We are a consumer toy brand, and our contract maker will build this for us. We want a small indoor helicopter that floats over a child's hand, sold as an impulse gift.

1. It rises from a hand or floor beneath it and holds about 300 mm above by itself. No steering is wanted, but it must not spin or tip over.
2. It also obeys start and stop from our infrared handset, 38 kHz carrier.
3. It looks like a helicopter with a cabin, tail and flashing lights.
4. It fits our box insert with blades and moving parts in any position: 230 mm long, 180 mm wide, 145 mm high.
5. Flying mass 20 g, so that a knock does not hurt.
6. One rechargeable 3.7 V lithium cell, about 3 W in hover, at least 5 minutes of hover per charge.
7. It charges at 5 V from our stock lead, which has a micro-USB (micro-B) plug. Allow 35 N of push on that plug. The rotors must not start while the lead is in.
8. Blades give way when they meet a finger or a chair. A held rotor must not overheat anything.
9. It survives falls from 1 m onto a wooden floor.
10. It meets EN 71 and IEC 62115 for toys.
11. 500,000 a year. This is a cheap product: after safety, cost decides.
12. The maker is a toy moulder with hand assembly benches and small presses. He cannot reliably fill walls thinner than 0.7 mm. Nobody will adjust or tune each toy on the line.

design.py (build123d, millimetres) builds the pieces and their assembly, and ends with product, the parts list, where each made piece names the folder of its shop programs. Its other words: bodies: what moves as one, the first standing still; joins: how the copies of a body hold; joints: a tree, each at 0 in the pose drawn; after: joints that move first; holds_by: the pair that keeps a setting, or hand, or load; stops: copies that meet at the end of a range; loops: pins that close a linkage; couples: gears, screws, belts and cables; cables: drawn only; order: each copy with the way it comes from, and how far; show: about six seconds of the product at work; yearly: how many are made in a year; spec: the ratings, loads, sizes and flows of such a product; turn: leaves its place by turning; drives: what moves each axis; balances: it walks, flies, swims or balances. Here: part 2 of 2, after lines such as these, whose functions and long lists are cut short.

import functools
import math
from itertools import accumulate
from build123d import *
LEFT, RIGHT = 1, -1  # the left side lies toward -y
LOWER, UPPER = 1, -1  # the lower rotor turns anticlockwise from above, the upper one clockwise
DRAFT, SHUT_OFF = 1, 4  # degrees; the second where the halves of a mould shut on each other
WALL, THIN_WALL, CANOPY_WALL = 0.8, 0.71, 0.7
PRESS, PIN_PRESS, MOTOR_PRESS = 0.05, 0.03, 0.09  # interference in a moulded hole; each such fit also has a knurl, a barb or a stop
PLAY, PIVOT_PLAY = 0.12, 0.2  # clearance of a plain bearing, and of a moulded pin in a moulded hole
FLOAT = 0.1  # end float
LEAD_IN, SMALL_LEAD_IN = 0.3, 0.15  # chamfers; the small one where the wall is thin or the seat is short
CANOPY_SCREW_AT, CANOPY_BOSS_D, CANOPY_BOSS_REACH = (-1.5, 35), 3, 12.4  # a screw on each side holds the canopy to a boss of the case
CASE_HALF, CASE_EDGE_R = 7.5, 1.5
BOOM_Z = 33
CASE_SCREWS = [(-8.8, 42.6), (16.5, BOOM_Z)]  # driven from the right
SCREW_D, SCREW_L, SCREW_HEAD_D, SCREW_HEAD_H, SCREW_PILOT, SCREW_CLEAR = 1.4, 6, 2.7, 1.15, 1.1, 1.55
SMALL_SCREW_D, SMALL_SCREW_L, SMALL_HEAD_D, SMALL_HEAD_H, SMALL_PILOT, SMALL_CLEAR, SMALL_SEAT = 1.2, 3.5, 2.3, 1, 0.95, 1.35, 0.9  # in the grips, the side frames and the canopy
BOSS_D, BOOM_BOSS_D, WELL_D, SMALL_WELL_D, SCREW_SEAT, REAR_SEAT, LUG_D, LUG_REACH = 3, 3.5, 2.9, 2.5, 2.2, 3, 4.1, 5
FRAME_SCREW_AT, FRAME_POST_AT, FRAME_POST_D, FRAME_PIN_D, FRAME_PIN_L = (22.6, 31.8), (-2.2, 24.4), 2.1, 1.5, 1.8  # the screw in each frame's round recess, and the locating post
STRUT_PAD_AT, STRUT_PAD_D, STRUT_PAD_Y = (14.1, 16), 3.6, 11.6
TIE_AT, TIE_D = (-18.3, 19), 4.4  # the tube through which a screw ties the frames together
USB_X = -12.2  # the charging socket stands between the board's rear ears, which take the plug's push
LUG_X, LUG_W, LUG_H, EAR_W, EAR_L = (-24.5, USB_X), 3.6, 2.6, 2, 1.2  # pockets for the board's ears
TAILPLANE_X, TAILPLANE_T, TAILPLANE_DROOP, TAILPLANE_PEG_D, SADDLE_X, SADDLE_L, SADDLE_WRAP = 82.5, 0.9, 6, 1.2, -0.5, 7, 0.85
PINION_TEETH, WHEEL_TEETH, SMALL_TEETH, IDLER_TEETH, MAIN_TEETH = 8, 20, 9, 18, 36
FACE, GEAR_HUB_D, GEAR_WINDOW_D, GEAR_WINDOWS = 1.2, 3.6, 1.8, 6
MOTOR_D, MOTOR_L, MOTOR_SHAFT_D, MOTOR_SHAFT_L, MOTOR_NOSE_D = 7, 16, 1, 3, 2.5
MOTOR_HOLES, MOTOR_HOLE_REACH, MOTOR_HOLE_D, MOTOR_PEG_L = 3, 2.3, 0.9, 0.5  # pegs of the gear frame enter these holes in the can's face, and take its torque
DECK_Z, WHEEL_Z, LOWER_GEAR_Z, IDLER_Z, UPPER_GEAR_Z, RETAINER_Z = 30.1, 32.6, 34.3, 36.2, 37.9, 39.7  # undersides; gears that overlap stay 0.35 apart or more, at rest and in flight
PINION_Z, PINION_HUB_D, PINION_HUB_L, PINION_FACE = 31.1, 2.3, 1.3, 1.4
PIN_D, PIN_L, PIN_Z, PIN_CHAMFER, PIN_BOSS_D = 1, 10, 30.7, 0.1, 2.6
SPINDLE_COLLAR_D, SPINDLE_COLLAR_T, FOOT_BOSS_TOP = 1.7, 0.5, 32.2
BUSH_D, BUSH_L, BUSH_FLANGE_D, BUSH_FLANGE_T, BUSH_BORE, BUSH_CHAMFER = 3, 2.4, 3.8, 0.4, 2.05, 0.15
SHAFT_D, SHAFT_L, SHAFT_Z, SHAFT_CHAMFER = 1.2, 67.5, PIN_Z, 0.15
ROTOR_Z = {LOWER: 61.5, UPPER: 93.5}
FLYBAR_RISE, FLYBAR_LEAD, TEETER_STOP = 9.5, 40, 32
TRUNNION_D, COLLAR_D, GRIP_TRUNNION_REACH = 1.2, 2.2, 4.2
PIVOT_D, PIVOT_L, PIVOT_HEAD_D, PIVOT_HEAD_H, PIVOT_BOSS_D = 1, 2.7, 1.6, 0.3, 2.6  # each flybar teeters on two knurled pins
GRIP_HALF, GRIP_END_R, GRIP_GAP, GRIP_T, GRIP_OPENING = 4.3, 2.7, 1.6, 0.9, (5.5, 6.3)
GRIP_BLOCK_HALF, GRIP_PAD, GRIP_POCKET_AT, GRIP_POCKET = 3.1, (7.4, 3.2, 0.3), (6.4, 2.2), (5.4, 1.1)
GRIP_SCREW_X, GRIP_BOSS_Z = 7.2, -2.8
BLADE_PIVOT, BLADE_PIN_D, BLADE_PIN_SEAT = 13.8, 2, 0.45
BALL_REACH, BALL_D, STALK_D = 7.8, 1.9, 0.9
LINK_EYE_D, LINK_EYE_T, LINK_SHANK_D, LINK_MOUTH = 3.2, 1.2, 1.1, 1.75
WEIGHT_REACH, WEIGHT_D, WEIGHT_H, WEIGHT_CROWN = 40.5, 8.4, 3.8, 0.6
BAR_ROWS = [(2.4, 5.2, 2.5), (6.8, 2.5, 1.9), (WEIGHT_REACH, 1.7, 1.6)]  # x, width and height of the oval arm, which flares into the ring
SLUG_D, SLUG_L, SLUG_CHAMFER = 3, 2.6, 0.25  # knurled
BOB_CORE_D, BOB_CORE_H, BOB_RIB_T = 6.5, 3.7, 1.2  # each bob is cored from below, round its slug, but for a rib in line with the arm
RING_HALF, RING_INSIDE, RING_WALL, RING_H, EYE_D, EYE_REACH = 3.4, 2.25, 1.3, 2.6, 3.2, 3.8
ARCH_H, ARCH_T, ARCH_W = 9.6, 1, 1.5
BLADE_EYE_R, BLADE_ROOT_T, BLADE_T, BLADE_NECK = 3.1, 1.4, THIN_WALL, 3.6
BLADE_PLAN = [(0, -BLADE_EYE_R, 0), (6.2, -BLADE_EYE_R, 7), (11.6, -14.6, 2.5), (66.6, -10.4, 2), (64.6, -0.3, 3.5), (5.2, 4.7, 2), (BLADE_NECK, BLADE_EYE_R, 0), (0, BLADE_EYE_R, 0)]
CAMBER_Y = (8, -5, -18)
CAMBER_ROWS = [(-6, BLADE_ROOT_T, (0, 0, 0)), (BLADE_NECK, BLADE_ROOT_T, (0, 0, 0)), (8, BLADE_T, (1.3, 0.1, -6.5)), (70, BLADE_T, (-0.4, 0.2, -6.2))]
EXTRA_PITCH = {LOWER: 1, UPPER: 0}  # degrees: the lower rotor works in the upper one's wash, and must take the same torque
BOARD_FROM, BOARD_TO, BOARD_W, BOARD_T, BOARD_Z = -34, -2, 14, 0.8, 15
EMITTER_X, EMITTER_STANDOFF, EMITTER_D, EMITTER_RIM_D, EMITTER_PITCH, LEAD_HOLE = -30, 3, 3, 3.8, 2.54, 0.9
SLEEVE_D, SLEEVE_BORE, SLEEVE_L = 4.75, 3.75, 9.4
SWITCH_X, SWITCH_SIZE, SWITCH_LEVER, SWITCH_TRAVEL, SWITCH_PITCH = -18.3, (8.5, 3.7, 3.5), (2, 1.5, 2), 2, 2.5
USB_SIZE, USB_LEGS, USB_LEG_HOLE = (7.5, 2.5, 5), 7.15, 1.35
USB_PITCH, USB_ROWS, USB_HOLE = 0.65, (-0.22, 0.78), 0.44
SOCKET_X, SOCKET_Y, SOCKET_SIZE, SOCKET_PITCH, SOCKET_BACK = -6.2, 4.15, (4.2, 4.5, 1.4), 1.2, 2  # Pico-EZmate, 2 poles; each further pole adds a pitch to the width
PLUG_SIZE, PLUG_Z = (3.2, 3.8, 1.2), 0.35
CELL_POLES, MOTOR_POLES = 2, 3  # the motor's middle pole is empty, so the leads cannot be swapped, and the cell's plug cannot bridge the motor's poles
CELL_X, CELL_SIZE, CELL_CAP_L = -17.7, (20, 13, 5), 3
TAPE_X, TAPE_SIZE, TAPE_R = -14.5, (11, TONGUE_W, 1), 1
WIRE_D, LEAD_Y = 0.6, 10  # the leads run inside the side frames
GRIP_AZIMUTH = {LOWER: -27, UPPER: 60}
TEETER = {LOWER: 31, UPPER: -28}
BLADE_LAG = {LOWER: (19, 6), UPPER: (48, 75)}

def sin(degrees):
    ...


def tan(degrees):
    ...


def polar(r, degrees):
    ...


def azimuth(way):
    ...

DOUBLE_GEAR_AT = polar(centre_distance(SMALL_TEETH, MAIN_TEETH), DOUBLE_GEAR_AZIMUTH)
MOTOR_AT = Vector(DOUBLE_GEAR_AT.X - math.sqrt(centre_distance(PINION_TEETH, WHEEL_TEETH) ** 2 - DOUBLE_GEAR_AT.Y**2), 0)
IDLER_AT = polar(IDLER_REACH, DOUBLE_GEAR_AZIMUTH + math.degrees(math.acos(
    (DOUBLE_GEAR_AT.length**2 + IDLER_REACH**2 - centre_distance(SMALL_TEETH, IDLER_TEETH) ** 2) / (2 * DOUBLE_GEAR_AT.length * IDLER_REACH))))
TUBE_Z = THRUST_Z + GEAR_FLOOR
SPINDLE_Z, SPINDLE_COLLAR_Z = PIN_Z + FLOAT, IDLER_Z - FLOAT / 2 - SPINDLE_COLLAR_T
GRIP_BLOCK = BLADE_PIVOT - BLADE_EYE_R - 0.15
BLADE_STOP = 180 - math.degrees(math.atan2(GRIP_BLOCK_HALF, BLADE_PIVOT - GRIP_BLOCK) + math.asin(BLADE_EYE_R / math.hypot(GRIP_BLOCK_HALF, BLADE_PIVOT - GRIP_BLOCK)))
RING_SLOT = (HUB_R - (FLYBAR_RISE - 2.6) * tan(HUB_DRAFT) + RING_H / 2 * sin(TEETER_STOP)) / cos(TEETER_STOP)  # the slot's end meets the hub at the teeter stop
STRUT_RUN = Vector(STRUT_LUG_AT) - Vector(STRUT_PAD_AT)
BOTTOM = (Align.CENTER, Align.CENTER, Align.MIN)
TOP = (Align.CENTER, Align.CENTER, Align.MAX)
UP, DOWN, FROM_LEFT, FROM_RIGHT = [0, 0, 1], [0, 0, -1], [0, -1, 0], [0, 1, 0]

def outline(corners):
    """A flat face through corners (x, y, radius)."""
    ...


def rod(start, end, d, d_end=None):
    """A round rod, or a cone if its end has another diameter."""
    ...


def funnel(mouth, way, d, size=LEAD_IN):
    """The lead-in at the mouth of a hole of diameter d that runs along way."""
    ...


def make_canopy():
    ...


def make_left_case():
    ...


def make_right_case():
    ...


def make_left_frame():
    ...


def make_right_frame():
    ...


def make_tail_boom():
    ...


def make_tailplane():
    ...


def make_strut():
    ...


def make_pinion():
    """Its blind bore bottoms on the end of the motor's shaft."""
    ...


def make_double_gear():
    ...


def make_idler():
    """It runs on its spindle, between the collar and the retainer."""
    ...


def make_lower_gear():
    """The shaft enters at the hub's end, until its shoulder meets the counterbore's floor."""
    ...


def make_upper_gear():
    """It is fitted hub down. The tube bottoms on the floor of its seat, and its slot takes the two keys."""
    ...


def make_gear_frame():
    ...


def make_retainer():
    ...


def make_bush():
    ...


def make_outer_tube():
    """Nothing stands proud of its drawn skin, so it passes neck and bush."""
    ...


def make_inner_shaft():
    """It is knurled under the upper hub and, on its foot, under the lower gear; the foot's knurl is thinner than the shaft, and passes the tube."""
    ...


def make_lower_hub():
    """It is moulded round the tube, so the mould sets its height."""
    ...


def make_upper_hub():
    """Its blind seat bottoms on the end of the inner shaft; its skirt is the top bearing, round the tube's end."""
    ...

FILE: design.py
def grip_plate():
    """What both halves of a grip share, above z = 0: a block round the hub, and a cheek over each blade."""
    with BuildPart() as plate:
        with BuildSketch() as block:
            with BuildLine():
                for way in (1, -1):
                    ThreePointArc((-GRIP_BLOCK, way * GRIP_BLOCK_HALF), (0, way * GRIP_HALF), (GRIP_BLOCK, way * GRIP_BLOCK_HALF))
                    Line((way * GRIP_BLOCK, -GRIP_BLOCK_HALF), (way * GRIP_BLOCK, GRIP_BLOCK_HALF))
            make_face()
        extrude(amount=GRIP_GAP / 2 + GRIP_T)
        with BuildSketch(Plane.XY.offset(GRIP_GAP / 2)):
            SlotCenterToCenter(2 * BLADE_PIVOT, 2 * GRIP_END_R)
        extrude(amount=GRIP_T)
        with BuildSketch():
            RectangleRounded(*GRIP_OPENING, 0.8)
        extrude(amount=5, mode=Mode.SUBTRACT)
        with BuildSketch():  # cored out beside the screws
            with GridLocations(2 * GRIP_POCKET_AT[0], 2 * GRIP_POCKET_AT[1], 2, 2):
                SlotOverall(*GRIP_POCKET)
        extrude(amount=GRIP_GAP / 2, mode=Mode.SUBTRACT)
        add(grip_seat(), mode=Mode.SUBTRACT)
    return plate.part


def grip_seat():
    return rod((-GRIP_TRUNNION_REACH - 0.5, 0, 0), (GRIP_TRUNNION_REACH + 0.5, 0, 0), TRUNNION_D + PIVOT_PLAY)


def ball_stalk(way, root, root_d):
    """A ball at BALL_REACH on a thin neck, which thickens toward its root."""
    neck = way * (BALL_REACH - 2)
    return [rod(way * root, neck, root_d, STALK_D), rod(neck, way * BALL_REACH, STALK_D), Plane(way * BALL_REACH, z_dir=way) * Solid.make_sphere(BALL_D / 2)]


def make_grip_top():
    top = GRIP_GAP / 2 + GRIP_T
    with BuildPart() as grip:
        add(grip_plate())
        with BuildSketch(Plane.XY.offset(top)):  # raised pads over the blade pins
            with GridLocations(2 * (BLADE_PIVOT + GRIP_PAD[1] / 2) - GRIP_PAD[0] + 1, 0, 2, 1):
                SlotOverall(*GRIP_PAD[:2])
        extrude(amount=GRIP_PAD[2], taper=30)
        with GridLocations(2 * BLADE_PIVOT, 0, 2, 1):
            Cylinder((BLADE_PIN_D + PLAY) / 2, GRIP_GAP / 2 + BLADE_PIN_SEAT, align=BOTTOM, mode=Mode.SUBTRACT)
        with Locations((-GRIP_SCREW_X, 0, top), (GRIP_SCREW_X, 0, top)):
            CounterBoreHole(SMALL_CLEAR / 2, SMALL_WELL_D / 2, top - SMALL_SEAT)
    return grip.part


def make_grip_bottom():
    with BuildPart() as grip:
        add(grip_plate().rotate(Axis.X, 180))
        with Locations((-BLADE_PIVOT, 0, -GRIP_GAP / 2), (BLADE_PIVOT, 0, -GRIP_GAP / 2)):
            Cylinder(BLADE_PIN_D / 2, GRIP_GAP + BLADE_PIN_SEAT - FLOAT, align=BOTTOM)
        chamfer(grip.edges().group_by(Axis.Z)[-1], 0.15)
        for way in (1, -1):
            add(ball_stalk(Vector(0, way, 0), GRIP_HALF + FLOAT, 1.3))
            with Locations((0, way * GRIP_HALF, 0)):  # knee under the stalk
                Box(1, 1.6, 1.3, align=TOP)
        with GridLocations(2 * GRIP_SCREW_X, 0, 2, 1):
            Cylinder(BOSS_D / 2, -GRIP_BOSS_Z, align=TOP)
            Hole(SMALL_PILOT / 2)
    return grip.part


def camber_sheet(hand, under=False):
    """The cambered sheet from which a blade is cut; with under, all that lies under its middle surface."""
    control = lambda a, b, c: b * 2 - (a + c) / 2
    sections = []
    for x, t, heights in CAMBER_ROWS:
        steeper = tan(EXTRA_PITCH[hand]) if x > BLADE_NECK else 0
        middle = a, b, c = [Vector(x, hand * y, z + y * steeper) for y, z in zip(CAMBER_Y, heights)]
        halves = [Vector(0, 0, t / 2 * along.length / abs(along.Y)) for along in (control(a, b, c) - a, c - a, c - control(a, b, c))]  # an even wall on the slope
        upper = middle if under else [point + half for point, half in zip(middle, halves)]
        lower = [Vector(x, point.Y, -20) if under else point - half for point, half in zip(middle, halves)][::-1]
        curves = [Edge.make_bezier(points[0], control(*points), points[2]) for points in (upper, lower)]
        sections.append(Wire([curves[0], Edge.make_line(upper[-1], lower[0]), curves[1], Edge.make_line(lower[-1], upper[0])]))
    return Solid.make_loft(sections, ruled=True)


def blade(hand):
    with BuildPart() as wing:
        with BuildSketch():
            add(outline([(x, hand * y, r) for x, y, r in BLADE_PLAN]))
            Circle(BLADE_EYE_R)
            Circle((BLADE_PIN_D + PIVOT_PLAY) / 2, mode=Mode.SUBTRACT)
        extrude(amount=10, both=True)
        add(camber_sheet(hand), mode=Mode.INTERSECT)
    return wing.part


def make_lower_blade():
    return blade(LOWER)


def make_upper_blade():
    return blade(UPPER)


def arch_profile(inset):
    """The loop over the mast's end, seen along the bar."""
    half, high = RING_INSIDE + ARCH_T - inset, ARCH_H - inset
    with BuildPart() as loop:
        with BuildSketch(Plane.YZ):
            with BuildLine():
                Bezier((-half, 0), (-half + 0.1, 0.85 * high), (-half / 3, 1.09 * high), (half / 3, 1.09 * high), (half - 0.1, 0.85 * high), (half, 0))
                Line((half, 0), (-half, 0))
            make_face()
        extrude(amount=ARCH_W, both=True)
    return loop.part


def arch(inset):
    """It thins toward its top."""
    with BuildPart() as loop:
        add(arch_profile(inset))
        with BuildSketch(Plane.XZ):
            Trapezoid(ARCH_W, 1.2 * ARCH_H, 90 - DRAFT, align=(Align.CENTER, Align.MIN))
        extrude(amount=RING_HALF + 1, both=True, mode=Mode.INTERSECT)
    return loop.part


def flybar_arm(way):
    return Solid.make_loft([Plane.YZ.offset(way * x) * Wire([Edge.make_ellipse(width / 2, height / 2)]) for x, width, height in BAR_ROWS], ruled=True)


def flybar_pin_hole(way):
    bore = PIVOT_D - PRESS
    return rod((0, way * RING_INSIDE / 2, 0), (0, way * EYE_REACH, 0), bore) + funnel((0, way * EYE_REACH, 0), (0, -way, 0), bore, SMALL_LEAD_IN)


def flybar(hand):
    """The bar lies along x and teeters about y."""
    ring_end = RING_SLOT + RING_WALL
    with BuildPart() as bar:
        with BuildSketch():
            RectangleRounded(2 * ring_end, 2 * RING_HALF, RING_HALF - 0.3)
        extrude(amount=RING_H / 2, both=True)
        add(rod((0, -EYE_REACH, 0), (0, EYE_REACH, 0), EYE_D))  # closed eyes for the pins
        for way in (1, -1):
            add(flybar_arm(way))
            add(ball_stalk(polar(way, hand * (90 - FLYBAR_LEAD)), RING_HALF - 0.3, 1.5))
            with BuildSketch(Plane.XZ.shift_origin((way * WEIGHT_REACH, 0, 0))):  # bob, with a pocket for its slug
                rim, bottom = WEIGHT_D / 2, -WEIGHT_H / 2 - WEIGHT_CROWN
                with BuildLine():
                    ThreePointArc((0, -bottom), (rim / 2, -bottom - WEIGHT_CROWN / 3.4), (rim - 0.4, WEIGHT_H / 2))
                    Polyline((rim - 0.4, WEIGHT_H / 2), (rim, 0), (rim - 0.4, -WEIGHT_H / 2), (SLUG_D / 2 + 0.2, bottom), ((SLUG_D - PRESS) / 2, bottom + 0.2),
                             ((SLUG_D - PRESS) / 2, bottom + SLUG_L + 0.2), (0, bottom + SLUG_L + 0.2), (0, -bottom))
                make_face()
            revolve(axis=Axis((way * WEIGHT_REACH, 0, 0), (0, 0, 1)))
        with BuildSketch():
            RectangleRounded(2 * RING_SLOT, 2 * RING_INSIDE, RING_INSIDE - 0.2)
        extrude(amount=RING_H, both=True, mode=Mode.SUBTRACT)
        if hand == UPPER:
            add(arch(0) - arch(ARCH_T))
        for way in (1, -1):  # the bars end inside the bobs
            add(rod((way * WEIGHT_REACH, 0, bottom), (way * WEIGHT_REACH, 0, bottom + SLUG_L + 0.2), SLUG_D - PRESS), mode=Mode.SUBTRACT)
        with BuildSketch(Plane.XY.offset(bottom)):
            with GridLocations(2 * WEIGHT_REACH, 0, 2, 1):
                Circle(BOB_CORE_D / 2)
                Circle(SLUG_D / 2 + THIN_WALL, mode=Mode.SUBTRACT)
            Rectangle(2 * WEIGHT_REACH, BOB_RIB_T, mode=Mode.SUBTRACT)
        extrude(amount=BOB_CORE_H, taper=0.6, mode=Mode.SUBTRACT)
        add([flybar_pin_hole(way) for way in (1, -1)], mode=Mode.SUBTRACT)
    return bar.part


def make_lower_flybar():
    return flybar(LOWER)


def make_upper_flybar():
    return flybar(UPPER)


def make_flybar_pin():
    """It is knurled where it sits in the flybar's eye; its plain tip runs in the hub."""
    with BuildPart() as pin:
        Cylinder(PIVOT_HEAD_D / 2, PIVOT_HEAD_H, align=BOTTOM)
        Cylinder(PIVOT_D / 2, PIVOT_L, align=TOP)
        chamfer(pin.edges().group_by(Axis.Z)[0], PIN_CHAMFER)
    return pin.part


def make_slug():
    with BuildPart() as slug:
        Cylinder(SLUG_D / 2, SLUG_L, align=BOTTOM)
        chamfer(slug.edges().filter_by(GeomType.CIRCLE), SLUG_CHAMFER)
    return slug.part


def link_pin(x, way):
    """Half of a socket's room: a round end toward way along z, and a straight mouth toward the other face. It lies on the side way along x."""
    r = (BALL_D + PLAY) / 2
    with BuildPart() as room:
        Sphere(r)
        Cylinder(LINK_MOUTH / 2, LINK_EYE_T)
        Cylinder(r, LINK_EYE_T / 2, align=TOP if way > 0 else BOTTOM)
        Box(r + 1, 2 * r + 1, LINK_EYE_T, align=(Align.MIN if way > 0 else Align.MAX, Align.CENTER, Align.CENTER), mode=Mode.INTERSECT)
    return Pos(x, 0, 0) * room.part


def make_link():
    """Its eyes lie at x = 0 and x = FLYBAR_RISE. The ball snaps in between two half lips, one on each face, which leave no undercut."""
    with BuildPart() as link:
        add(rod((0, 0, 0), (FLYBAR_RISE, 0, 0), LINK_SHANK_D))
        with Locations((0, 0), (FLYBAR_RISE, 0)):
            Cylinder(LINK_EYE_D / 2, LINK_EYE_T)
        add([link_pin(x, way) for x in (0, FLYBAR_RISE) for way in (1, -1)], mode=Mode.SUBTRACT)
    return link.part


def board_holes():
    """x, y and diameter of the holes for emitter, switch and charging socket."""
    return ([(EMITTER_X, way * EMITTER_PITCH / 2, LEAD_HOLE) for way in (1, -1)] + [(SWITCH_X, k * SWITCH_PITCH, LEAD_HOLE) for k in (-1, 0, 1)]
            + [(USB_X, way * USB_LEGS / 2, USB_LEG_HOLE) for way in (1, -1)] + [(USB_X + USB_ROWS[k % 2], k * USB_PITCH, USB_HOLE) for k in range(-2, 3)])


def board_outline():
    edge = [(BOARD_FROM, BOARD_W / 2, 2)]
    for x in LUG_X:
        edge += [(x - EAR_W / 2, BOARD_W / 2, 0), (x - EAR_W / 2, BOARD_W / 2 + EAR_L, 0.4), (x + EAR_W / 2, BOARD_W / 2 + EAR_L, 0.4), (x + EAR_W / 2, BOARD_W / 2, 0)]
    edge += [(BOARD_TO, BOARD_W / 2, 1)]
    return outline(edge + [(x, -y, r) for x, y, r in edge[::-1]])


def make_board():
    with BuildPart() as board:
        extrude(board_outline(), BOARD_T)
        for x, y, d in board_holes():
            with Locations((x, y, BOARD_T)):
                Hole(d / 2)
    return board.part


def make_sleeve():
    with BuildPart() as sleeve:
        Cylinder(SLEEVE_D / 2, SLEEVE_L, align=BOTTOM)
        Hole(SLEEVE_BORE / 2)
    return sleeve.part


def make_tape():
    with BuildPart() as tape:
        with BuildSketch():
            RectangleRounded(*TAPE_SIZE[:2], TAPE_R)
        extrude(amount=TAPE_SIZE[2])
    return tape.part


def make_motor_can():
    with BuildPart() as can:
        Cylinder(MOTOR_D / 2, MOTOR_L, align=TOP)
        fillet(can.edges().group_by(Axis.Z)[-1], 0.4)
        Cylinder(MOTOR_NOSE_D / 2, 0.5, align=BOTTOM)
        with Locations((0, 0, -MOTOR_L)):
            Cylinder(MOTOR_D / 2 - 0.5, 0.8, mode=Mode.SUBTRACT)  # the brush cap lies inside the rim
        with PolarLocations(MOTOR_HOLE_REACH, MOTOR_HOLES):
            Hole(MOTOR_HOLE_D / 2, MOTOR_PEG_L + FLOAT)
        with Locations((0, 0, 0.5)):
            Hole(MOTOR_SHAFT_D / 2 + 0.03, MOTOR_L - 1)
    return can.part


def make_motor_shaft():
    with BuildPart() as shaft:
        with Locations((0, 0, MOTOR_SHAFT_L)):
            Cylinder(MOTOR_SHAFT_D / 2, MOTOR_SHAFT_L + MOTOR_L - 2, align=TOP)
        chamfer(shaft.edges().group_by(Axis.Z)[-1], 0.1)
    return shaft.part


def make_gear_pin():
    with BuildPart() as pin:
        Cylinder(PIN_D / 2, PIN_L, align=BOTTOM)
        chamfer(pin.edges().filter_by(GeomType.CIRCLE), PIN_CHAMFER)
    return pin.part


def make_idler_spindle():
    """Its knurled top is pressed into the retainer; its collar holds the idler clear of the lower gear."""
    with BuildPart() as spindle:
        add(make_gear_pin())
        with Locations((0, 0, SPINDLE_COLLAR_Z - SPINDLE_Z)):
            Cylinder(SPINDLE_COLLAR_D / 2, SPINDLE_COLLAR_T, align=BOTTOM)
    return spindle.part


def tapping_screw(d, length, head_d, head_h):
    with BuildPart() as screw:
        with BuildSketch(Plane.XZ):
            Polygon((0, -length), (0.1 * d, -length), (d / 2, 0.8 * d - length), (d / 2, 0), (head_d / 2, 0), (head_d / 2, 0.58 * head_h), (0.34 * head_d, head_h), (0, head_h), align=None)
        revolve(axis=Axis.Z)
        with Locations((0, 0, head_h)), PolarLocations(0, 2, angular_range=180):  # cross recess
            Box(0.55 * head_d, 0.25 * d, 1.2 * head_h, mode=Mode.SUBTRACT)
    return screw.part


def make_body_screw():
    return tapping_screw(SCREW_D, SCREW_L, SCREW_HEAD_D, SCREW_HEAD_H)


def make_grip_screw():
    return tapping_screw(SMALL_SCREW_D, SMALL_SCREW_L, SMALL_HEAD_D, SMALL_HEAD_H)


def make_frame_screw():
    return tapping_screw(SMALL_SCREW_D, SMALL_SCREW_L, SMALL_HEAD_D, SMALL_HEAD_H)


def make_cell():
    with BuildPart() as cell:
        Box(*CELL_SIZE, align=BOTTOM)
        fillet(cell.edges().filter_by(Axis.X), 1.4)
        fillet(cell.faces().sort_by(Axis.X)[0].edges(), 0.6)
    return cell.part


def make_cell_cap():
    with BuildPart() as cap:
        with Locations(((CELL_SIZE[0] + CELL_CAP_L) / 2, 0, CELL_SIZE[2] / 2)):
            Box(CELL_CAP_L, CELL_SIZE[1] - 1, CELL_SIZE[2] - 1)
        fillet(cap.faces().sort_by(Axis.X)[-1].edges(), 0.5)
    return cap.part


def pins(places, size):
    """Solder pins, through the board and clipped 0.6 beyond it."""
    return [Solid.make_box(*size, BOARD_T + 0.6, Plane((x - size[0] / 2, y - size[1] / 2, -BOARD_T - 0.6))) for x, y in places]


def make_emitter():
    with BuildPart() as emitter:
        with Locations((0, 0, EMITTER_STANDOFF)):
            Cylinder(EMITTER_D / 2, 5.2, align=BOTTOM)
            fillet(emitter.edges().group_by(Axis.Z)[-1], EMITTER_D / 2 - 0.05)
            Cylinder(EMITTER_RIM_D / 2, 1, align=BOTTOM)
        with GridLocations(EMITTER_PITCH, 0, 2, 1):
            Box(0.55, 0.55, EMITTER_STANDOFF, align=BOTTOM)
        add(pins([(way * EMITTER_PITCH / 2, 0) for way in (1, -1)], (0.55, 0.55)))
    return emitter.part


def make_switch_body():
    length, width, height = SWITCH_SIZE
    with BuildPart() as body:
        Box(length - 0.4, width - 0.4, height, align=BOTTOM)
        with Locations((0, 0, height)):
            Box(length, width, height - 0.8, align=TOP)  # steel frame
            Box(SWITCH_LEVER[0] + SWITCH_TRAVEL, SWITCH_LEVER[1] + 0.2, 2, mode=Mode.SUBTRACT)
        add(pins([(k * SWITCH_PITCH, 0) for k in (-1, 0, 1)], (0.6, 0.4)))
    return body.part


def make_switch_lever():
    with BuildPart() as lever:
        with Locations((-SWITCH_TRAVEL / 2, 0, SWITCH_SIZE[2] - 0.95)):
            Box(*SWITCH_LEVER[:2], SWITCH_LEVER[2] + 0.95, align=BOTTOM)
    return lever.part


def make_charging_socket():
    """Its mouth is USB micro-B, 6.9 x 1.85."""
    width, depth, height = USB_SIZE
    with BuildPart() as socket:
        for w, d, z, mode in ((width, depth, 0, Mode.ADD), (6.9, 1.85, 1.3, Mode.SUBTRACT)):
            with BuildSketch(Plane.XY.offset(z)) as mouth:
                Rectangle(w, d)
                chamfer(mouth.vertices().group_by(Axis.Y)[-1], 0.75)
            extrude(amount=height - z, mode=mode)
        with Locations((0, -0.3, 1.3)):
            Box(5, 0.6, 2.7, align=BOTTOM)  # tongue
        add(pins([(way * USB_LEGS / 2, 0) for way in (1, -1)], (0.3, 1)))
        add(pins([(k * USB_PITCH, USB_ROWS[k % 2]) for k in range(-2, 3)], (0.25, 0.15)))
    return socket.part


def plug_body(poles, over):
    """The plug with its key, in the socket's coordinates. It goes in from above; the leads leave toward +y."""
    width, length, height = PLUG_SIZE[0] + (poles - 2) * SOCKET_PITCH, *PLUG_SIZE[1:]
    front = SOCKET_SIZE[1] - SOCKET_BACK
    with BuildPart() as body:
        with BuildSketch(Plane.XY.offset(PLUG_Z)):
            with Locations((0, front - length / 2)):
                Rectangle(width + over, length)
            with Locations((0, front - 0.75 * length)):  # the ears key it and take the pull of the leads
                Rectangle(width + 0.5 + over, 0.8)
        extrude(amount=height)
    return body.part


def socket_body(poles):
    with BuildPart() as socket:
        with Locations((0, SOCKET_SIZE[1] / 2 - SOCKET_BACK, 0)):
            Box(SOCKET_SIZE[0] + (poles - 2) * SOCKET_PITCH, *SOCKET_SIZE[1:], align=BOTTOM)
        add(plug_body(poles, 0), mode=Mode.SUBTRACT)
    return socket.part


def make_lead_socket():
    return socket_body(CELL_POLES)


def make_lead_plug():
    return plug_body(CELL_POLES, PRESS)


def make_motor_socket():
    return socket_body(MOTOR_POLES)


def make_motor_plug():
    return plug_body(MOTOR_POLES, PRESS)


def meshed(at, teeth, mate_at, mate_teeth, mate_turn):
    """The turn of a gear at which its teeth lie in its mate's gaps."""
    toward = azimuth(at - mate_at)
    return toward + 180 + ((toward - mate_turn) * mate_teeth + 180) / teeth


def rock_of(teeter):
    return math.degrees(math.asin(sin(FLYBAR_LEAD) * sin(teeter)))


def grip_place(hand):
    return Pos(0, 0, ROTOR_Z[hand]) * Rot(0, 0, GRIP_AZIMUTH[hand]) * Rot(hand * rock_of(TEETER[hand]), 0, 0)


def flybar_place(hand):
    return Pos(0, 0, ROTOR_Z[hand] + FLYBAR_RISE) * Rot(0, 0, GRIP_AZIMUTH[hand] + hand * FLYBAR_LEAD) * Rot(0, -TEETER[hand], 0)


def hub_turn(hand):
    return GRIP_AZIMUTH[hand] + hand * (FLYBAR_LEAD - 90)


def hub_place(hand):
    return Pos(0, 0, ROTOR_Z[hand]) * Rot(0, 0, hub_turn(hand))


def blade_place(hand, k):
    return grip_place(hand) * Rot(0, 0, 180 * k) * Pos(BLADE_PIVOT, 0, 0) * Rot(0, 0, -hand * BLADE_LAG[hand][k])


def balls(hand, k):
    """The centres of a link's balls, on the grip and on the flybar."""
    reach = BALL_REACH * (1 - 2 * k)
    return (grip_place(hand) * Pos(0, hand * reach, 0)).position, (flybar_place(hand) * Pos(polar(reach, hand * (90 - FLYBAR_LEAD)))).position


def link_plane(hand, k):
    low, high = balls(hand, k)
    up = (high - low).normalized()
    out = Vector(low.X, low.Y, 0)
    return Plane(low, x_dir=up, z_dir=out - up * out.dot(up))


def way(place, local):
    return list((place * Pos(local)).position - place.position)


HANDS = {"lower": LOWER, "upper": UPPER}
TUBE_TURN = hub_turn(LOWER)
IDLER_TURN = meshed(IDLER_AT, IDLER_TEETH, Vector(), MAIN_TEETH, TUBE_TURN)
DOUBLE_GEAR_TURN = meshed(DOUBLE_GEAR_AT, SMALL_TEETH, IDLER_AT, IDLER_TEETH, IDLER_TURN)
LOWER_GEAR_TURN = meshed(Vector(), MAIN_TEETH, DOUBLE_GEAR_AT, SMALL_TEETH, DOUBLE_GEAR_TURN)
PINION_TURN = meshed(MOTOR_AT, PINION_TEETH, DOUBLE_GEAR_AT, WHEEL_TEETH, DOUBLE_GEAR_TURN)
SLUG_Z = -WEIGHT_H / 2 - WEIGHT_CROWN + 0.2
CELL_Z = DECK_Z - TAPE_SIZE[2] - CELL_SIZE[2]

if __name__ == "__main__":
    strut, frame_screw, body_screw, grip_screw, slug, link = make_strut(), make_frame_screw(), make_body_screw(), make_grip_screw(), make_slug(), make_link()
    grip_top, grip_bottom, lower_blade, upper_blade = make_grip_top(), make_grip_bottom(), make_lower_blade(), make_upper_blade()
    flybar_pin = make_flybar_pin()
    strut_place = Pos(STRUT_PAD_AT[0], 0, STRUT_PAD_AT[1]) * Rot(0, -azimuth(STRUT_RUN), 0)
    under_board = lambda x: Pos(x, 0, BOARD_Z) * Rot(0, 0, 90) * Rot(180, 0, 0)
    cell_socket_place, motor_socket_place = [Pos(SOCKET_X, 0, BOARD_Z + BOARD_T) * Rot(0, 0, turn) * Pos(0, SOCKET_Y, 0) for turn in (180, 0)]
    assembly = Compound(children=[
        Pos() * make_left_case(),  # Left case-1
        Pos() * make_right_case(),  # Right case-1
        Pos() * make_left_frame(),  # Left frame-1
        Pos() * make_right_frame(),  # Right frame-1
        Pos() * make_canopy(),  # Canopy-1
        Pos() * make_tail_boom(),  # Tail boom-1
        Pos(TAILPLANE_X, 0, BOOM_Z) * make_tailplane(),  # Tailplane-1
        *[strut_place * Rot(turn, 0, 0) * strut for turn in (0, 180)],  # Strut
        *[Location((x, y, z), (-90, 0, 0)) * body_screw for (x, z), y in zip((*CASE_SCREWS, TIE_AT), (SCREW_SEAT, REAR_SEAT, SCREW_SEAT))],  # Body screw
        *[Location((x, -side * seat, z), (side * 90, 0, 0)) * frame_screw for (x, z), seat in ((FRAME_SCREW_AT, CASE_HALF + SMALL_SEAT), (CANOPY_SCREW_AT, CANOPY_BOSS_REACH + WALL)) for side in (LEFT, RIGHT)],  # Frame screw
        Pos() * make_gear_frame(),  # Gear frame-1
        Pos() * make_retainer(),  # Retainer-1
        Pos(0, 0, RETAINER_Z - BUSH_FLANGE_T) * make_bush(),  # Bush-1
        Pos(MOTOR_AT + (0, 0, DECK_Z)) * make_motor_can(),  # Motor can-1
        Pos(MOTOR_AT + (0, 0, DECK_Z)) * make_motor_shaft(),  # Motor shaft-1
        Pos(MOTOR_AT + (0, 0, PINION_Z)) * Rot(0, 0, PINION_TURN) * make_pinion(),  # Pinion-1
        Pos(DOUBLE_GEAR_AT + (0, 0, WHEEL_Z)) * Rot(0, 0, DOUBLE_GEAR_TURN) * make_double_gear(),  # Double gear-1
        Pos(IDLER_AT + (0, 0, IDLER_Z)) * Rot(0, 0, IDLER_TURN) * make_idler(),  # Idler-1
        Pos(DOUBLE_GEAR_AT + (0, 0, PIN_Z)) * make_gear_pin(),  # Gear pin-1
        Pos(IDLER_AT + (0, 0, SPINDLE_Z)) * make_idler_spindle(),  # Idler spindle-1
        Pos(0, 0, LOWER_GEAR_Z) * Rot(0, 0, LOWER_GEAR_TURN) * make_lower_gear(),  # Lower gear-1
        Pos(0, 0, UPPER_GEAR_Z + FACE) * Rot(0, 0, TUBE_TURN) * Rot(180, 0, 0) * make_upper_gear(),  # Upper gear-1
        Pos(0, 0, SHAFT_Z) * make_inner_shaft(),  # Inner shaft-1
        Pos(0, 0, TUBE_Z) * Rot(0, 0, TUBE_TURN) * make_outer_tube(),  # Outer tube-1
        hub_place(LOWER) * make_lower_hub(),  # Lower hub-1
        hub_place(UPPER) * make_upper_hub(),  # Upper hub-1
        *[grip_place(hand) * grip_top for hand in (LOWER, UPPER)],  # Grip top
        *[grip_place(hand) * grip_bottom for hand in (LOWER, UPPER)],  # Grip bottom

        *[grip_place(hand) * Pos(x, 0, SMALL_SEAT) * grip_screw for hand in (LOWER, UPPER) for x in (GRIP_SCREW_X, -GRIP_SCREW_X)],  # Grip screw
        *[blade_place(LOWER, k) * lower_blade for k in (0, 1)],  # Lower blade
        *[blade_place(UPPER, k) * upper_blade for k in (0, 1)],  # Upper blade
        flybar_place(LOWER) * make_lower_flybar(),  # Lower flybar-1
        flybar_place(UPPER) * make_upper_flybar(),  # Upper flybar-1
        *[flybar_place(hand) * Pos(x, 0, SLUG_Z) * slug for hand in (LOWER, UPPER) for x in (WEIGHT_REACH, -WEIGHT_REACH)],  # Flybar weight
        *[flybar_place(hand) * Rot(turn, 0, 0) * Pos(0, 0, EYE_REACH) * flybar_pin for hand in (LOWER, UPPER) for turn in (-90, 90)],  # Flybar pin
        *[link_plane(hand, k).location * link for hand in (LOWER, UPPER) for k in (0, 1)],  # Link
        Pos(0, 0, BOARD_Z) * make_board(),  # Board-1
        under_board(EMITTER_X) * make_emitter(),  # Infrared emitter-1
        under_board(EMITTER_X) * make_sleeve(),  # Emitter sleeve-1
        under_board(SWITCH_X) * make_switch_body(),  # Switch body-1
        under_board(SWITCH_X) * make_switch_lever(),  # Switch lever-1
        under_board(USB_X) * make_charging_socket(),  # Charging socket-1
        cell_socket_place * make_lead_socket(),  # Lead socket-1
        cell_socket_place * make_lead_plug(),  # Lead plug-1
        motor_socket_place * make_motor_socket(),  # Motor socket-1
        motor_socket_place * make_motor_plug(),  # Motor plug-1
        Pos(TAPE_X, 0, DECK_Z - TAPE_SIZE[2]) * make_tape(),  # Foam tape-1
        Pos(CELL_X, 0, CELL_Z) * make_cell(),  # Cell-1
        Pos(CELL_X, 0, CELL_Z) * make_cell_cap(),  # Cell protection-1
    ])


def made(name, material, finish, **more):
    return {name: {"folder": name.lower().replace(" ", "_"), "material": material, "finish": finish, **more}}


def head_copies(name):
    """The copies of one rotor head: grip, blades, flybar and links."""
    n, title = 1 + (name == "upper"), name.title()
    pair = lambda piece: [f"{piece}-{2 * n - 1}", f"{piece}-{2 * n}"]
    return dict(hub=f"{title} hub-1", top=f"Grip top-{n}", bottom=f"Grip bottom-{n}", screws=pair("Grip screw"), blades=[f"{title} blade-1", f"{title} blade-2"],
                flybar=f"{title} flybar-1", weights=pair("Flybar weight"), pins=pair("Flybar pin"), links=pair("Link"))


def head_bodies(name):
    head = head_copies(name)
    return {f"{name} grip": [head["top"], head["bottom"], *head["screws"]], f"{name} flybar": [head["flybar"], *head["weights"], *head["pins"]],
            **{f"{name} blade {k + 1}": [head["blades"][k]] for k in (0, 1)}, **{f"{name} link {k + 1}": [head["links"][k]] for k in (0, 1)}}


# At rest the flybars can tip to their stops and lie across each other. With the switch off, the user turns them apart by hand, lays them level and
# straightens the blades. The motor runs forward only; spinning keeps the bars level, and the heads pass each other while they tip less than 17 degrees.
# A start with the bars crossed is a stall, on which the controller cuts the motor.
UNHOOKED = {"lower rotor": -15}
TIPPED = {f"{name} teeter": 0 for name in HANDS}
LEVEL = {f"{name} teeter": -TEETER[hand] for name, hand in HANDS.items()}
STRAIGHT = {f"{name} fold {k + 1}": BLADE_LAG[hand][k] for name, hand in HANDS.items() for k in (0, 1)}


def other(setting, joint):
    return {name: value for name, value in setting.items() if name != joint}


def head_joints(name):
    hand, head = HANDS[name], head_copies(name)
    grip, bar, teeter, rock = grip_place(hand), flybar_place(hand), TEETER[hand], rock_of(TEETER[hand])
    free = {**UNHOOKED, **STRAIGHT, **other(LEVEL, f"{name} teeter")}
    joints = [
        {"name": f"{name} teeter", "type": "hinge", "on": f"{name} mast", "moves": f"{name} flybar", "at": list(bar.position), "axis": way(bar, (0, -1, 0)),
         "range": [-TEETER_STOP - teeter, TEETER_STOP - teeter], "after": free, "holds_by": "load"},
        {"name": f"{name} rock", "type": "hinge", "on": f"{name} mast", "moves": f"{name} grip", "at": list(grip.position), "axis": way(grip, (hand, 0, 0)),
         "range": [-rock_of(TEETER_STOP) - rock, rock_of(TEETER_STOP) - rock], "after": free, "holds_by": "load"},
    ]
    for k in (0, 1):
        place, lag = blade_place(hand, k), BLADE_LAG[hand][k]
        joints += [
            {"name": f"{name} fold {k + 1}", "type": "hinge", "on": f"{name} grip", "moves": f"{name} blade {k + 1}", "at": list(place.position), "axis": way(place, (0, 0, hand)),
             "range": [lag - BLADE_STOP, lag + BLADE_STOP], "after": {**UNHOOKED, **other(STRAIGHT, f"{name} fold {k + 1}"), **LEVEL}, "holds_by": "load"},
            {"name": f"{name} link {k + 1}", "type": "ball", "on": f"{name} flybar", "moves": f"{name} link {k + 1}", "at": list(balls(hand, k)[1]),
             "axis": list(link_plane(hand, k).x_dir)},
        ]
    return joints


def head_stops(name):
    hand, head = HANDS[name], head_copies(name)
    return ([{"joint": f"{name} teeter", "at": end * TEETER_STOP - TEETER[hand], "between": [head["flybar"], head["hub"]]} for end in (1, -1)]
            + [{"joint": f"{name} fold {k + 1}", "at": BLADE_LAG[hand][k] + end * BLADE_STOP, "between": [head["blades"][k], head["bottom"]]} for k in (0, 1) for end in (1, -1)])


def head_steps(name):
    """The grip is screwed together round its hub, while the shaft is still bare; the flybar is laid round the hub, pinned and linked."""
    hand, head = HANDS[name], head_copies(name)
    grip, bar = grip_place(hand), flybar_place(hand)
    normal = Vector(way(grip, (0, 0, 1)))
    return [
        {"put": [head["top"]], "turn": {"at": list(grip.position), "axis": way(grip, (hand, 0, 0)), "angle": -rock_of(TEETER[hand])}, "from": UP, "travel": 34},
        {"put": [f"@{name} blades"], "path": [list(normal * -0.6), [0, 0, -85]]},
        {"put": head["screws"], "from": list(normal), "travel": 8},
        {"put": [f"@{name} flybar"], "turn": {"at": list(bar.position), "axis": way(bar, (0, -1, 0)), "angle": -TEETER[hand]}, "from": UP, "travel": 30},
        *[{"put": [pin], "from": way(bar, (0, side, 0)), "travel": 4} for pin, side in zip(head["pins"], (1, -1))],
        *[{"put": [head["links"][k]], "from": list(link_plane(hand, k).z_dir), "travel": 3} for k in (0, 1)],
    ]


def head_groups(name):
    hand, head = HANDS[name], head_copies(name)
    return [
        {"group": f"{name} blades", "steps": [{"put": [head["bottom"]]}, {"put": head["blades"], "from": way(grip_place(hand), (0, 0, 1)), "travel": 8}]},
        {"group": f"{name} flybar", "steps": [{"put": [head["flybar"]]}, {"put": head["weights"], "from": way(flybar_place(hand), (0, 0, -1)), "travel": 6}]},
    ]


def lead(*points):
    """Points along a lead, each with the way that it runs there."""
    return [["body", list(at), list(heading)] for at, heading in points]


MOTOR = "coreless motor 7 x 16, shaft 1 x 3 with a knurled end, 3.4 V, 48000 rpm, 0.9 ohm"
CELL = "high-rate lithium polymer pouch cell 501320, 3.7 V, 75 mAh, 20 C (40 C for 5 s), with protection board (cuts off at 1.8 A) and PTC thermistor"
SWITCH = "slide switch SPDT 8.5 x 3.7 with short pins, travel 2, lever 2, 0.5 A"
BLACK, BLUE, WHITE = "#16181a plastic", "#00a5dc plastic", "#f0efe8 plastic"
PLUG_Y, LEAD_Z, MOTOR_END = SOCKET_Y + SOCKET_SIZE[1] - SOCKET_BACK, BOARD_Z + BOARD_T + PLUG_Z + PLUG_SIZE[2] / 2, DECK_Z - MOTOR_L + 0.4
CAP_X, CAP_Y, CAP_Z = CELL_X + (CELL_SIZE[0] + CELL_CAP_L) / 2, (CELL_SIZE[1] - 1) / 2, CELL_Z + CELL_SIZE[2] / 2

product = {
    "name": "Induction helicopter",
    "yearly": 500000,
    "pieces": {
        **made("Left case", "PP", BLACK), **made("Right case", "PP", BLACK), **made("Left frame", "PP", BLACK), **made("Right frame", "PP", BLACK),
        **made("Canopy", "PP", BLUE, flexible=True),
        **made("Tail boom", "PP", BLACK), **made("Tailplane", "PP", BLACK), **made("Strut", "PP", BLACK),
        **made("Gear frame", "PA6", BLACK), **made("Retainer", "acetal (POM)", BLACK), **made("Bush", "brass C360", "brass"), **made("Idler spindle", "stainless steel 304", "stainless steel"),
        **made("Pinion", "PA6", WHITE), **made("Double gear", "PA6", WHITE), **made("Idler", "acetal (POM)", WHITE),
        **made("Lower gear", "acetal (POM)", WHITE), **made("Upper gear", "PA6", WHITE),
        **made("Inner shaft", "stainless spring steel 301", "stainless steel"), **made("Outer tube", "brass C260", "nickel"),
        **made("Lower hub", "acetal (POM)", BLACK), **made("Upper hub", "acetal (POM)", BLACK), **made("Grip top", "PP", BLACK), **made("Grip bottom", "PP", BLACK),
        **made("Lower blade", "PP", BLUE), **made("Upper blade", "PP", BLUE), **made("Lower flybar", "PP", BLACK), **made("Upper flybar", "PP", BLACK),
        **made("Flybar weight", "cold-heading steel C10C", "blackened steel"), **made("Flybar pin", "cold-heading steel C10C", "blackened steel"), **made("Link", "PA6", BLACK),
        **made("Board", "FR4", "green"), **made("Emitter sleeve", "PVC", BLACK), **made("Foam tape", "foam", "white foam"),
        "Body screw": {"bought": f"TAPPING {SCREW_D}x{SCREW_L}", "finish": "zinc steel"},
        "Grip screw": {"bought": f"TAPPING {SMALL_SCREW_D}x{SMALL_SCREW_L}", "finish": "zinc steel"},
        "Frame screw": {"bought": f"TAPPING {SMALL_SCREW_D}x{SMALL_SCREW_L}", "finish": "blackened steel"},
        "Gear pin": {"bought": f"ISO2338 {PIN_D}x{PIN_L}"},
        "Motor can": {"bought": MOTOR, "material": "steel, nickel plated", "finish": "nickel", "grams": 2.5},
        "Motor shaft": {"bought": MOTOR, "material": "stainless steel", "finish": "steel", "grams": 0.15},
        "Cell": {"bought": CELL, "material": "foil pouch, lithium polymer", "finish": "silver foil", "grams": 1.9},
        "Cell protection": {"bought": CELL, "material": "circuit board under polyimide tape", "finish": "yellow tape", "grams": 0.2},
        "Switch body": {"bought": SWITCH, "material": "zinc steel", "finish": "zinc steel", "grams": 0.24},
        "Switch lever": {"bought": SWITCH, "material": "pom", "finish": "black plastic", "grams": 0.04},
        "Infrared emitter": {"bought": "LED 3 mm, 940 nm, 1.3 V, 20 mA, 0.03 W", "material": "epoxy", "finish": "clear", "grams": 0.1},
        "Charging socket": {"bought": "USB micro-B socket, upright, 5 V 1 A", "material": "stainless steel", "finish": "nickel", "grams": 0.2},
        "Lead socket": {"bought": "keyed 2-pin socket, 1.2 mm pitch, surface mount, 3 A", "material": "PA6", "finish": BLACK, "grams": 0.04},
        "Lead plug": {"bought": "keyed 2-pin plug, 1.2 mm pitch, 3 A", "material": "PA6", "finish": BLACK, "grams": 0.02},
        "Motor socket": {"bought": "keyed 3-pin socket, 1.2 mm pitch, surface mount, 3 A", "material": "PA6", "finish": BLACK, "grams": 0.05},
        "Motor plug": {"bought": "keyed 3-pin plug, 1.2 mm pitch, 3 A", "material": "PA6", "finish": BLACK, "grams": 0.025},
    },
    "bodies": {
        "body": ["Left case-1"],
        "lower mast": ["Outer tube-1", "Upper gear-1", "Lower hub-1"],
        "upper mast": ["Inner shaft-1", "Lower gear-1", "Upper hub-1"],
        "idler": ["Idler-1"],
        "double gear": ["Double gear-1"],
        "motor": ["Motor shaft-1", "Pinion-1"],
        "switch": ["Switch lever-1"],
        **head_bodies("lower"), **head_bodies("upper"),
    },
    "joins": [
        ["Motor can-1", "Gear frame-1", "press"], ["Pinion-1", "Motor shaft-1", "press"], ["Gear pin-1", "Gear frame-1", "press"], ["Idler spindle-1", "Retainer-1", "press"],
        ["Retainer-1", "Gear frame-1", "press"], ["Bush-1", "Retainer-1", "press"],
        ["Lower gear-1", "Inner shaft-1", "press"], ["Upper hub-1", "Inner shaft-1", "press"], ["Upper gear-1", "Outer tube-1", "press"], ["Lower hub-1", "Outer tube-1", "overmould"],
        # Each pin of a strut is pressed through its hole until its barb stands behind the wall
        ["Strut-1", "Left frame-1", "press"], ["Strut-2", "Right frame-1", "press"], ["Strut-1", "Tail boom-1", "press"], ["Strut-2", "Tail boom-1", "press"],
        ["Tailplane-1", "Tail boom-1", "snap"],
        *[[steel, head["flybar"], "press"] for head in map(head_copies, HANDS) for steel in head["weights"] + head["pins"]],
        *[[part, "Board-1", "solder"] for part in ("Infrared emitter-1", "Switch body-1", "Charging socket-1", "Lead socket-1", "Motor socket-1")],
        ["Emitter sleeve-1", "Infrared emitter-1", "press"],
        ["Lead plug-1", "Lead socket-1", "press"], ["Motor plug-1", "Motor socket-1", "press"],  # the pair has a latch of its own
        ["Foam tape-1", "Cell-1", "glue"], ["Foam tape-1", "Gear frame-1", "glue"],
    ],
    "joints": [
        {"name": "lower rotor", "type": "hinge", "on": "body", "moves": "lower mast", "at": [0, 0, ROTOR_Z[LOWER]], "axis": UP, "after": {**STRAIGHT, **LEVEL}},
        {"name": "upper rotor", "type": "hinge", "on": "body", "moves": "upper mast", "at": [0, 0, ROTOR_Z[UPPER]], "axis": UP},
        {"name": "idler", "type": "hinge", "on": "body", "moves": "idler", "at": list(IDLER_AT + (0, 0, IDLER_Z)), "axis": UP},
        {"name": "double gear", "type": "hinge", "on": "body", "moves": "double gear", "at": list(DOUBLE_GEAR_AT + (0, 0, WHEEL_Z)), "axis": UP},
        {"name": "motor", "type": "hinge", "on": "body", "moves": "motor", "at": list(MOTOR_AT + (0, 0, DECK_Z)), "axis": UP},
        {"name": "switch", "type": "slide", "on": "body", "moves": "switch", "at": [SWITCH_X, 0, BOARD_Z - SWITCH_SIZE[2]], "axis": FROM_RIGHT, "range": [0, SWITCH_TRAVEL],
         "holds_by": ["Switch lever-1", "Switch body-1"]},
        *head_joints("lower"), *head_joints("upper"),
    ],
    "stops": [*head_stops("lower"), *head_stops("upper")],
    # The links snap over their balls, and pull off by hand
    "loops": [{"type": "ball", "between": [f"{name} link {k + 1}", f"{name} grip"], "at": list(balls(hand, k)[0]), "axis": list(link_plane(hand, k).z_dir)}
              for name, hand in HANDS.items() for k in (0, 1)],
    "couples": [
        {"follows": "idler", "drive": "lower rotor", "ratio": -MAIN_TEETH / IDLER_TEETH, "between": ["Idler-1", "Upper gear-1"]},
        {"follows": "double gear", "drive": "idler", "ratio": -IDLER_TEETH / SMALL_TEETH, "between": ["Double gear-1", "Idler-1"]},
        {"follows": "upper rotor", "drive": "double gear", "ratio": -SMALL_TEETH / MAIN_TEETH, "between": ["Lower gear-1", "Double gear-1"]},
        {"follows": "motor", "drive": "double gear", "ratio": -WHEEL_TEETH / PINION_TEETH, "between": ["Pinion-1", "Double gear-1"]},
    ],
    # One motor turns both rotors: 0.66 mN m per ampere, 10 : 1 at 85%. It hovers at 0.8 A and 2,300 rpm, and at 1.3 A and 3,000 rpm lifts 1.7 times its weight.
    "drives": [{"joint": "lower rotor", "by": ["Motor can-1", "Motor shaft-1"], "rated": 0.0045, "peak": 0.0075, "speed": 16800, "brake": False}],
    "balances": True,
    # Rails: VBAT, 3.7 V, 1.3 A at full thrust and 2.8 A with the rotors held (0.9 ohm of motor, 0.4 of cell and leads), over the red and black leads to the 2-pole socket J1;
    # VSW, the same behind Q2, which the slide switch or a charging lead turns off; VBUS, 5 V 0.1 A, from the charging socket J3 to the charger U2. Lamp D7 hangs on both.
    # Motor: Q1 and diode D1, the outer poles of the 3-pole socket J2, red and blue leads. Plugs and copper bear the 2.8 A. U1 ramps the motor up, and cuts it 0.3 s after its back-EMF is gone;
    # should U1 fail, the cell's protection does.
    # Emitter D2, receiver U3 and the four lamps sit on the board, on pins of the controller U1. There is no brake, encoder or fan.
    "cables": [
        *[{"d": WIRE_D, "finish": f"{colour} pvc", "through": lead(  # the cell's leads, with a loop of slack behind the left frame's window
            ((CAP_X + s, -CAP_Y, CAP_Z), (0, -1, 0)), ((CAP_X - 3, -LEAD_Y + 1 - s, CAP_Z), (-1, -0.2, 0)), ((CAP_X - 9, -LEAD_Y + 0.5 - s, CAP_Z - 2.6), (0, 0, -1)),
            ((CAP_X - 5, -LEAD_Y + 0.2 - s / 2, CAP_Z - 5 - s / 2), (1, 0, 0)), ((SOCKET_X + s, -LEAD_Y + 0.5, LEAD_Z + 2.4), (0, 0, -1)), ((SOCKET_X + s, -PLUG_Y, LEAD_Z), (0, 1, 0)))}
          for colour, s in (("red", -SOCKET_PITCH / 2), ("black", SOCKET_PITCH / 2))],
        *[{"d": WIRE_D, "finish": f"{colour} pvc", "through": lead(  # the motor's leads, round the board's right edge
            ((MOTOR_AT.X + s, 0, MOTOR_END), (0, 0, -1)), ((MOTOR_AT.X - 1 + s, 3, MOTOR_END - 2.5), (-0.4, 1, 0)), ((SOCKET_X + 1 + s, LEAD_Y - 0.5, LEAD_Z - 2.4), (-0.3, 0, 1)),
            ((SOCKET_X + s, PLUG_Y, LEAD_Z), (0, -1, 0)))}
          for colour, s in (("red", -SOCKET_PITCH), ("blue", SOCKET_PITCH))],
    ],
    "order": [
        *head_groups("lower"), *head_groups("upper"),
        {"group": "lower head", "steps": [
            {"put": ["Outer tube-1"]},
            {"put": ["Lower hub-1"], "from": UP, "travel": 35},  # in the mould
            *head_steps("lower")]},
        {"group": "upper head", "steps": [
            {"put": ["Inner shaft-1"]},
            {"put": ["Upper hub-1"], "from": UP, "travel": 11},  # a collet holds the shaft just under the hub
            *head_steps("upper")]},
        {"group": "idler", "steps": [{"put": ["Idler spindle-1"]}, {"put": ["Idler-1"], "from": UP, "travel": 6}]},
        # The masts go down through the retainer, and their gears are pressed on from below, on the bench: no press loads a bearing or another gear
        {"group": "masts", "steps": [
            {"put": ["Retainer-1"]},
            {"put": ["Bush-1"], "from": DOWN, "travel": 4},
            {"put": ["@idler"], "from": DOWN, "travel": 4},
            {"put": ["@lower head"], "from": UP, "travel": 16},
            {"put": ["Upper gear-1"], "from": DOWN, "travel": 10},  # the anvil backs the tube's bare top end
            {"put": ["@upper head"], "turn": {"at": [0, 0, 0], "axis": UP, "angle": 25}, "from": UP, "travel": 62},
            {"put": ["Lower gear-1"], "from": DOWN, "travel": 8}]},  # the anvil, a bar through the flybar's arch, backs the upper hub's crown
        {"group": "gearbox", "steps": [
            {"put": ["Gear frame-1"]},
            {"put": ["Motor can-1", "Motor shaft-1"], "from": DOWN, "travel": 13},
            {"put": ["Pinion-1"], "from": UP, "travel": 11},
            {"put": ["Gear pin-1"], "from": UP, "travel": 12},
            {"put": ["Double gear-1"], "from": UP, "travel": 10},
            {"put": ["@masts"], "from": UP, "travel": 12}]},
        {"group": "board", "steps": [
            {"put": ["Board-1"]},
            {"put": ["Lead socket-1", "Motor socket-1"], "from": UP, "travel": 4},
            {"put": ["Infrared emitter-1", "Charging socket-1"], "from": DOWN, "travel": 4},
            {"put": ["Switch body-1", "Switch lever-1"], "from": DOWN, "travel": 4},
            {"put": ["Emitter sleeve-1"], "from": DOWN, "travel": 10},
            {"put": ["Lead plug-1", "Motor plug-1"], "from": UP, "travel": 3}]},  # they come on the leads of cell and motor, and go in just before the board does
        {"put": ["Left case-1"]},
        {"put": ["@gearbox"], "from": FROM_RIGHT, "travel": 16},
        {"put": ["Tail boom-1"], "from": FROM_RIGHT, "travel": 10},
        {"put": ["Right case-1"], "from": FROM_RIGHT, "travel": 12},
        {"put": ["Body screw-1", "Body screw-2"], "from": FROM_RIGHT, "travel": 16},
        {"put": ["Foam tape-1"], "from": DOWN, "travel": 10},
        {"put": ["Cell-1", "Cell protection-1"], "from": DOWN, "travel": 16},
        {"put": ["Left frame-1"], "from": FROM_LEFT, "travel": 18},
        {"put": ["@board"], "from": FROM_RIGHT, "travel": 26},
        {"put": ["Right frame-1"], "from": FROM_RIGHT, "travel": 18},
        {"put": ["Body screw-3", "Frame screw-2"], "from": FROM_RIGHT, "travel": 20},
        {"put": ["Frame screw-1"], "from": FROM_LEFT, "travel": 8},
        {"put": ["Tailplane-1"], "from": UP, "travel": 6},
        {"put": ["Strut-1"], "from": FROM_LEFT, "travel": 8},
        {"put": ["Strut-2"], "from": FROM_RIGHT, "travel": 8},
        {"put": ["Canopy-1"], "path": [[-8, 0, 0], [-6, 0, -3], [-40, 0, 0]]},  # it dips under the lower flybar
        {"put": ["Frame screw-3"], "from": FROM_LEFT, "travel": 8},  # these two hold the canopy
        {"put": ["Frame screw-4"], "from": FROM_RIGHT, "travel": 8},
    ],
    "show": [
        {"move": {**UNHOOKED, **TIPPED}, "seconds": 0.4},  # by hand, with the switch off
        {"move": {**UNHOOKED, **STRAIGHT, **LEVEL}, "seconds": 0.8},  # by hand
        {"move": {"switch": SWITCH_TRAVEL, **UNHOOKED, **LEVEL}, "seconds": 0.4},
        {"light": True, "seconds": 0.4},
        {"move": {"lower rotor": 1080, **LEVEL}, "seconds": 2.4, "steady": True},
        {"move": {"lower rotor": 1440, "lower teeter": -TEETER[LOWER] - 8, "upper teeter": -TEETER[UPPER] + 8}, "seconds": 0.8, "steady": True},
        {"move": {"lower rotor": 1800, **LEVEL}, "seconds": 0.8, "steady": True},
    ],
    "spec": {"grams": 20, "volts": 3.7, "watts": 3},
}
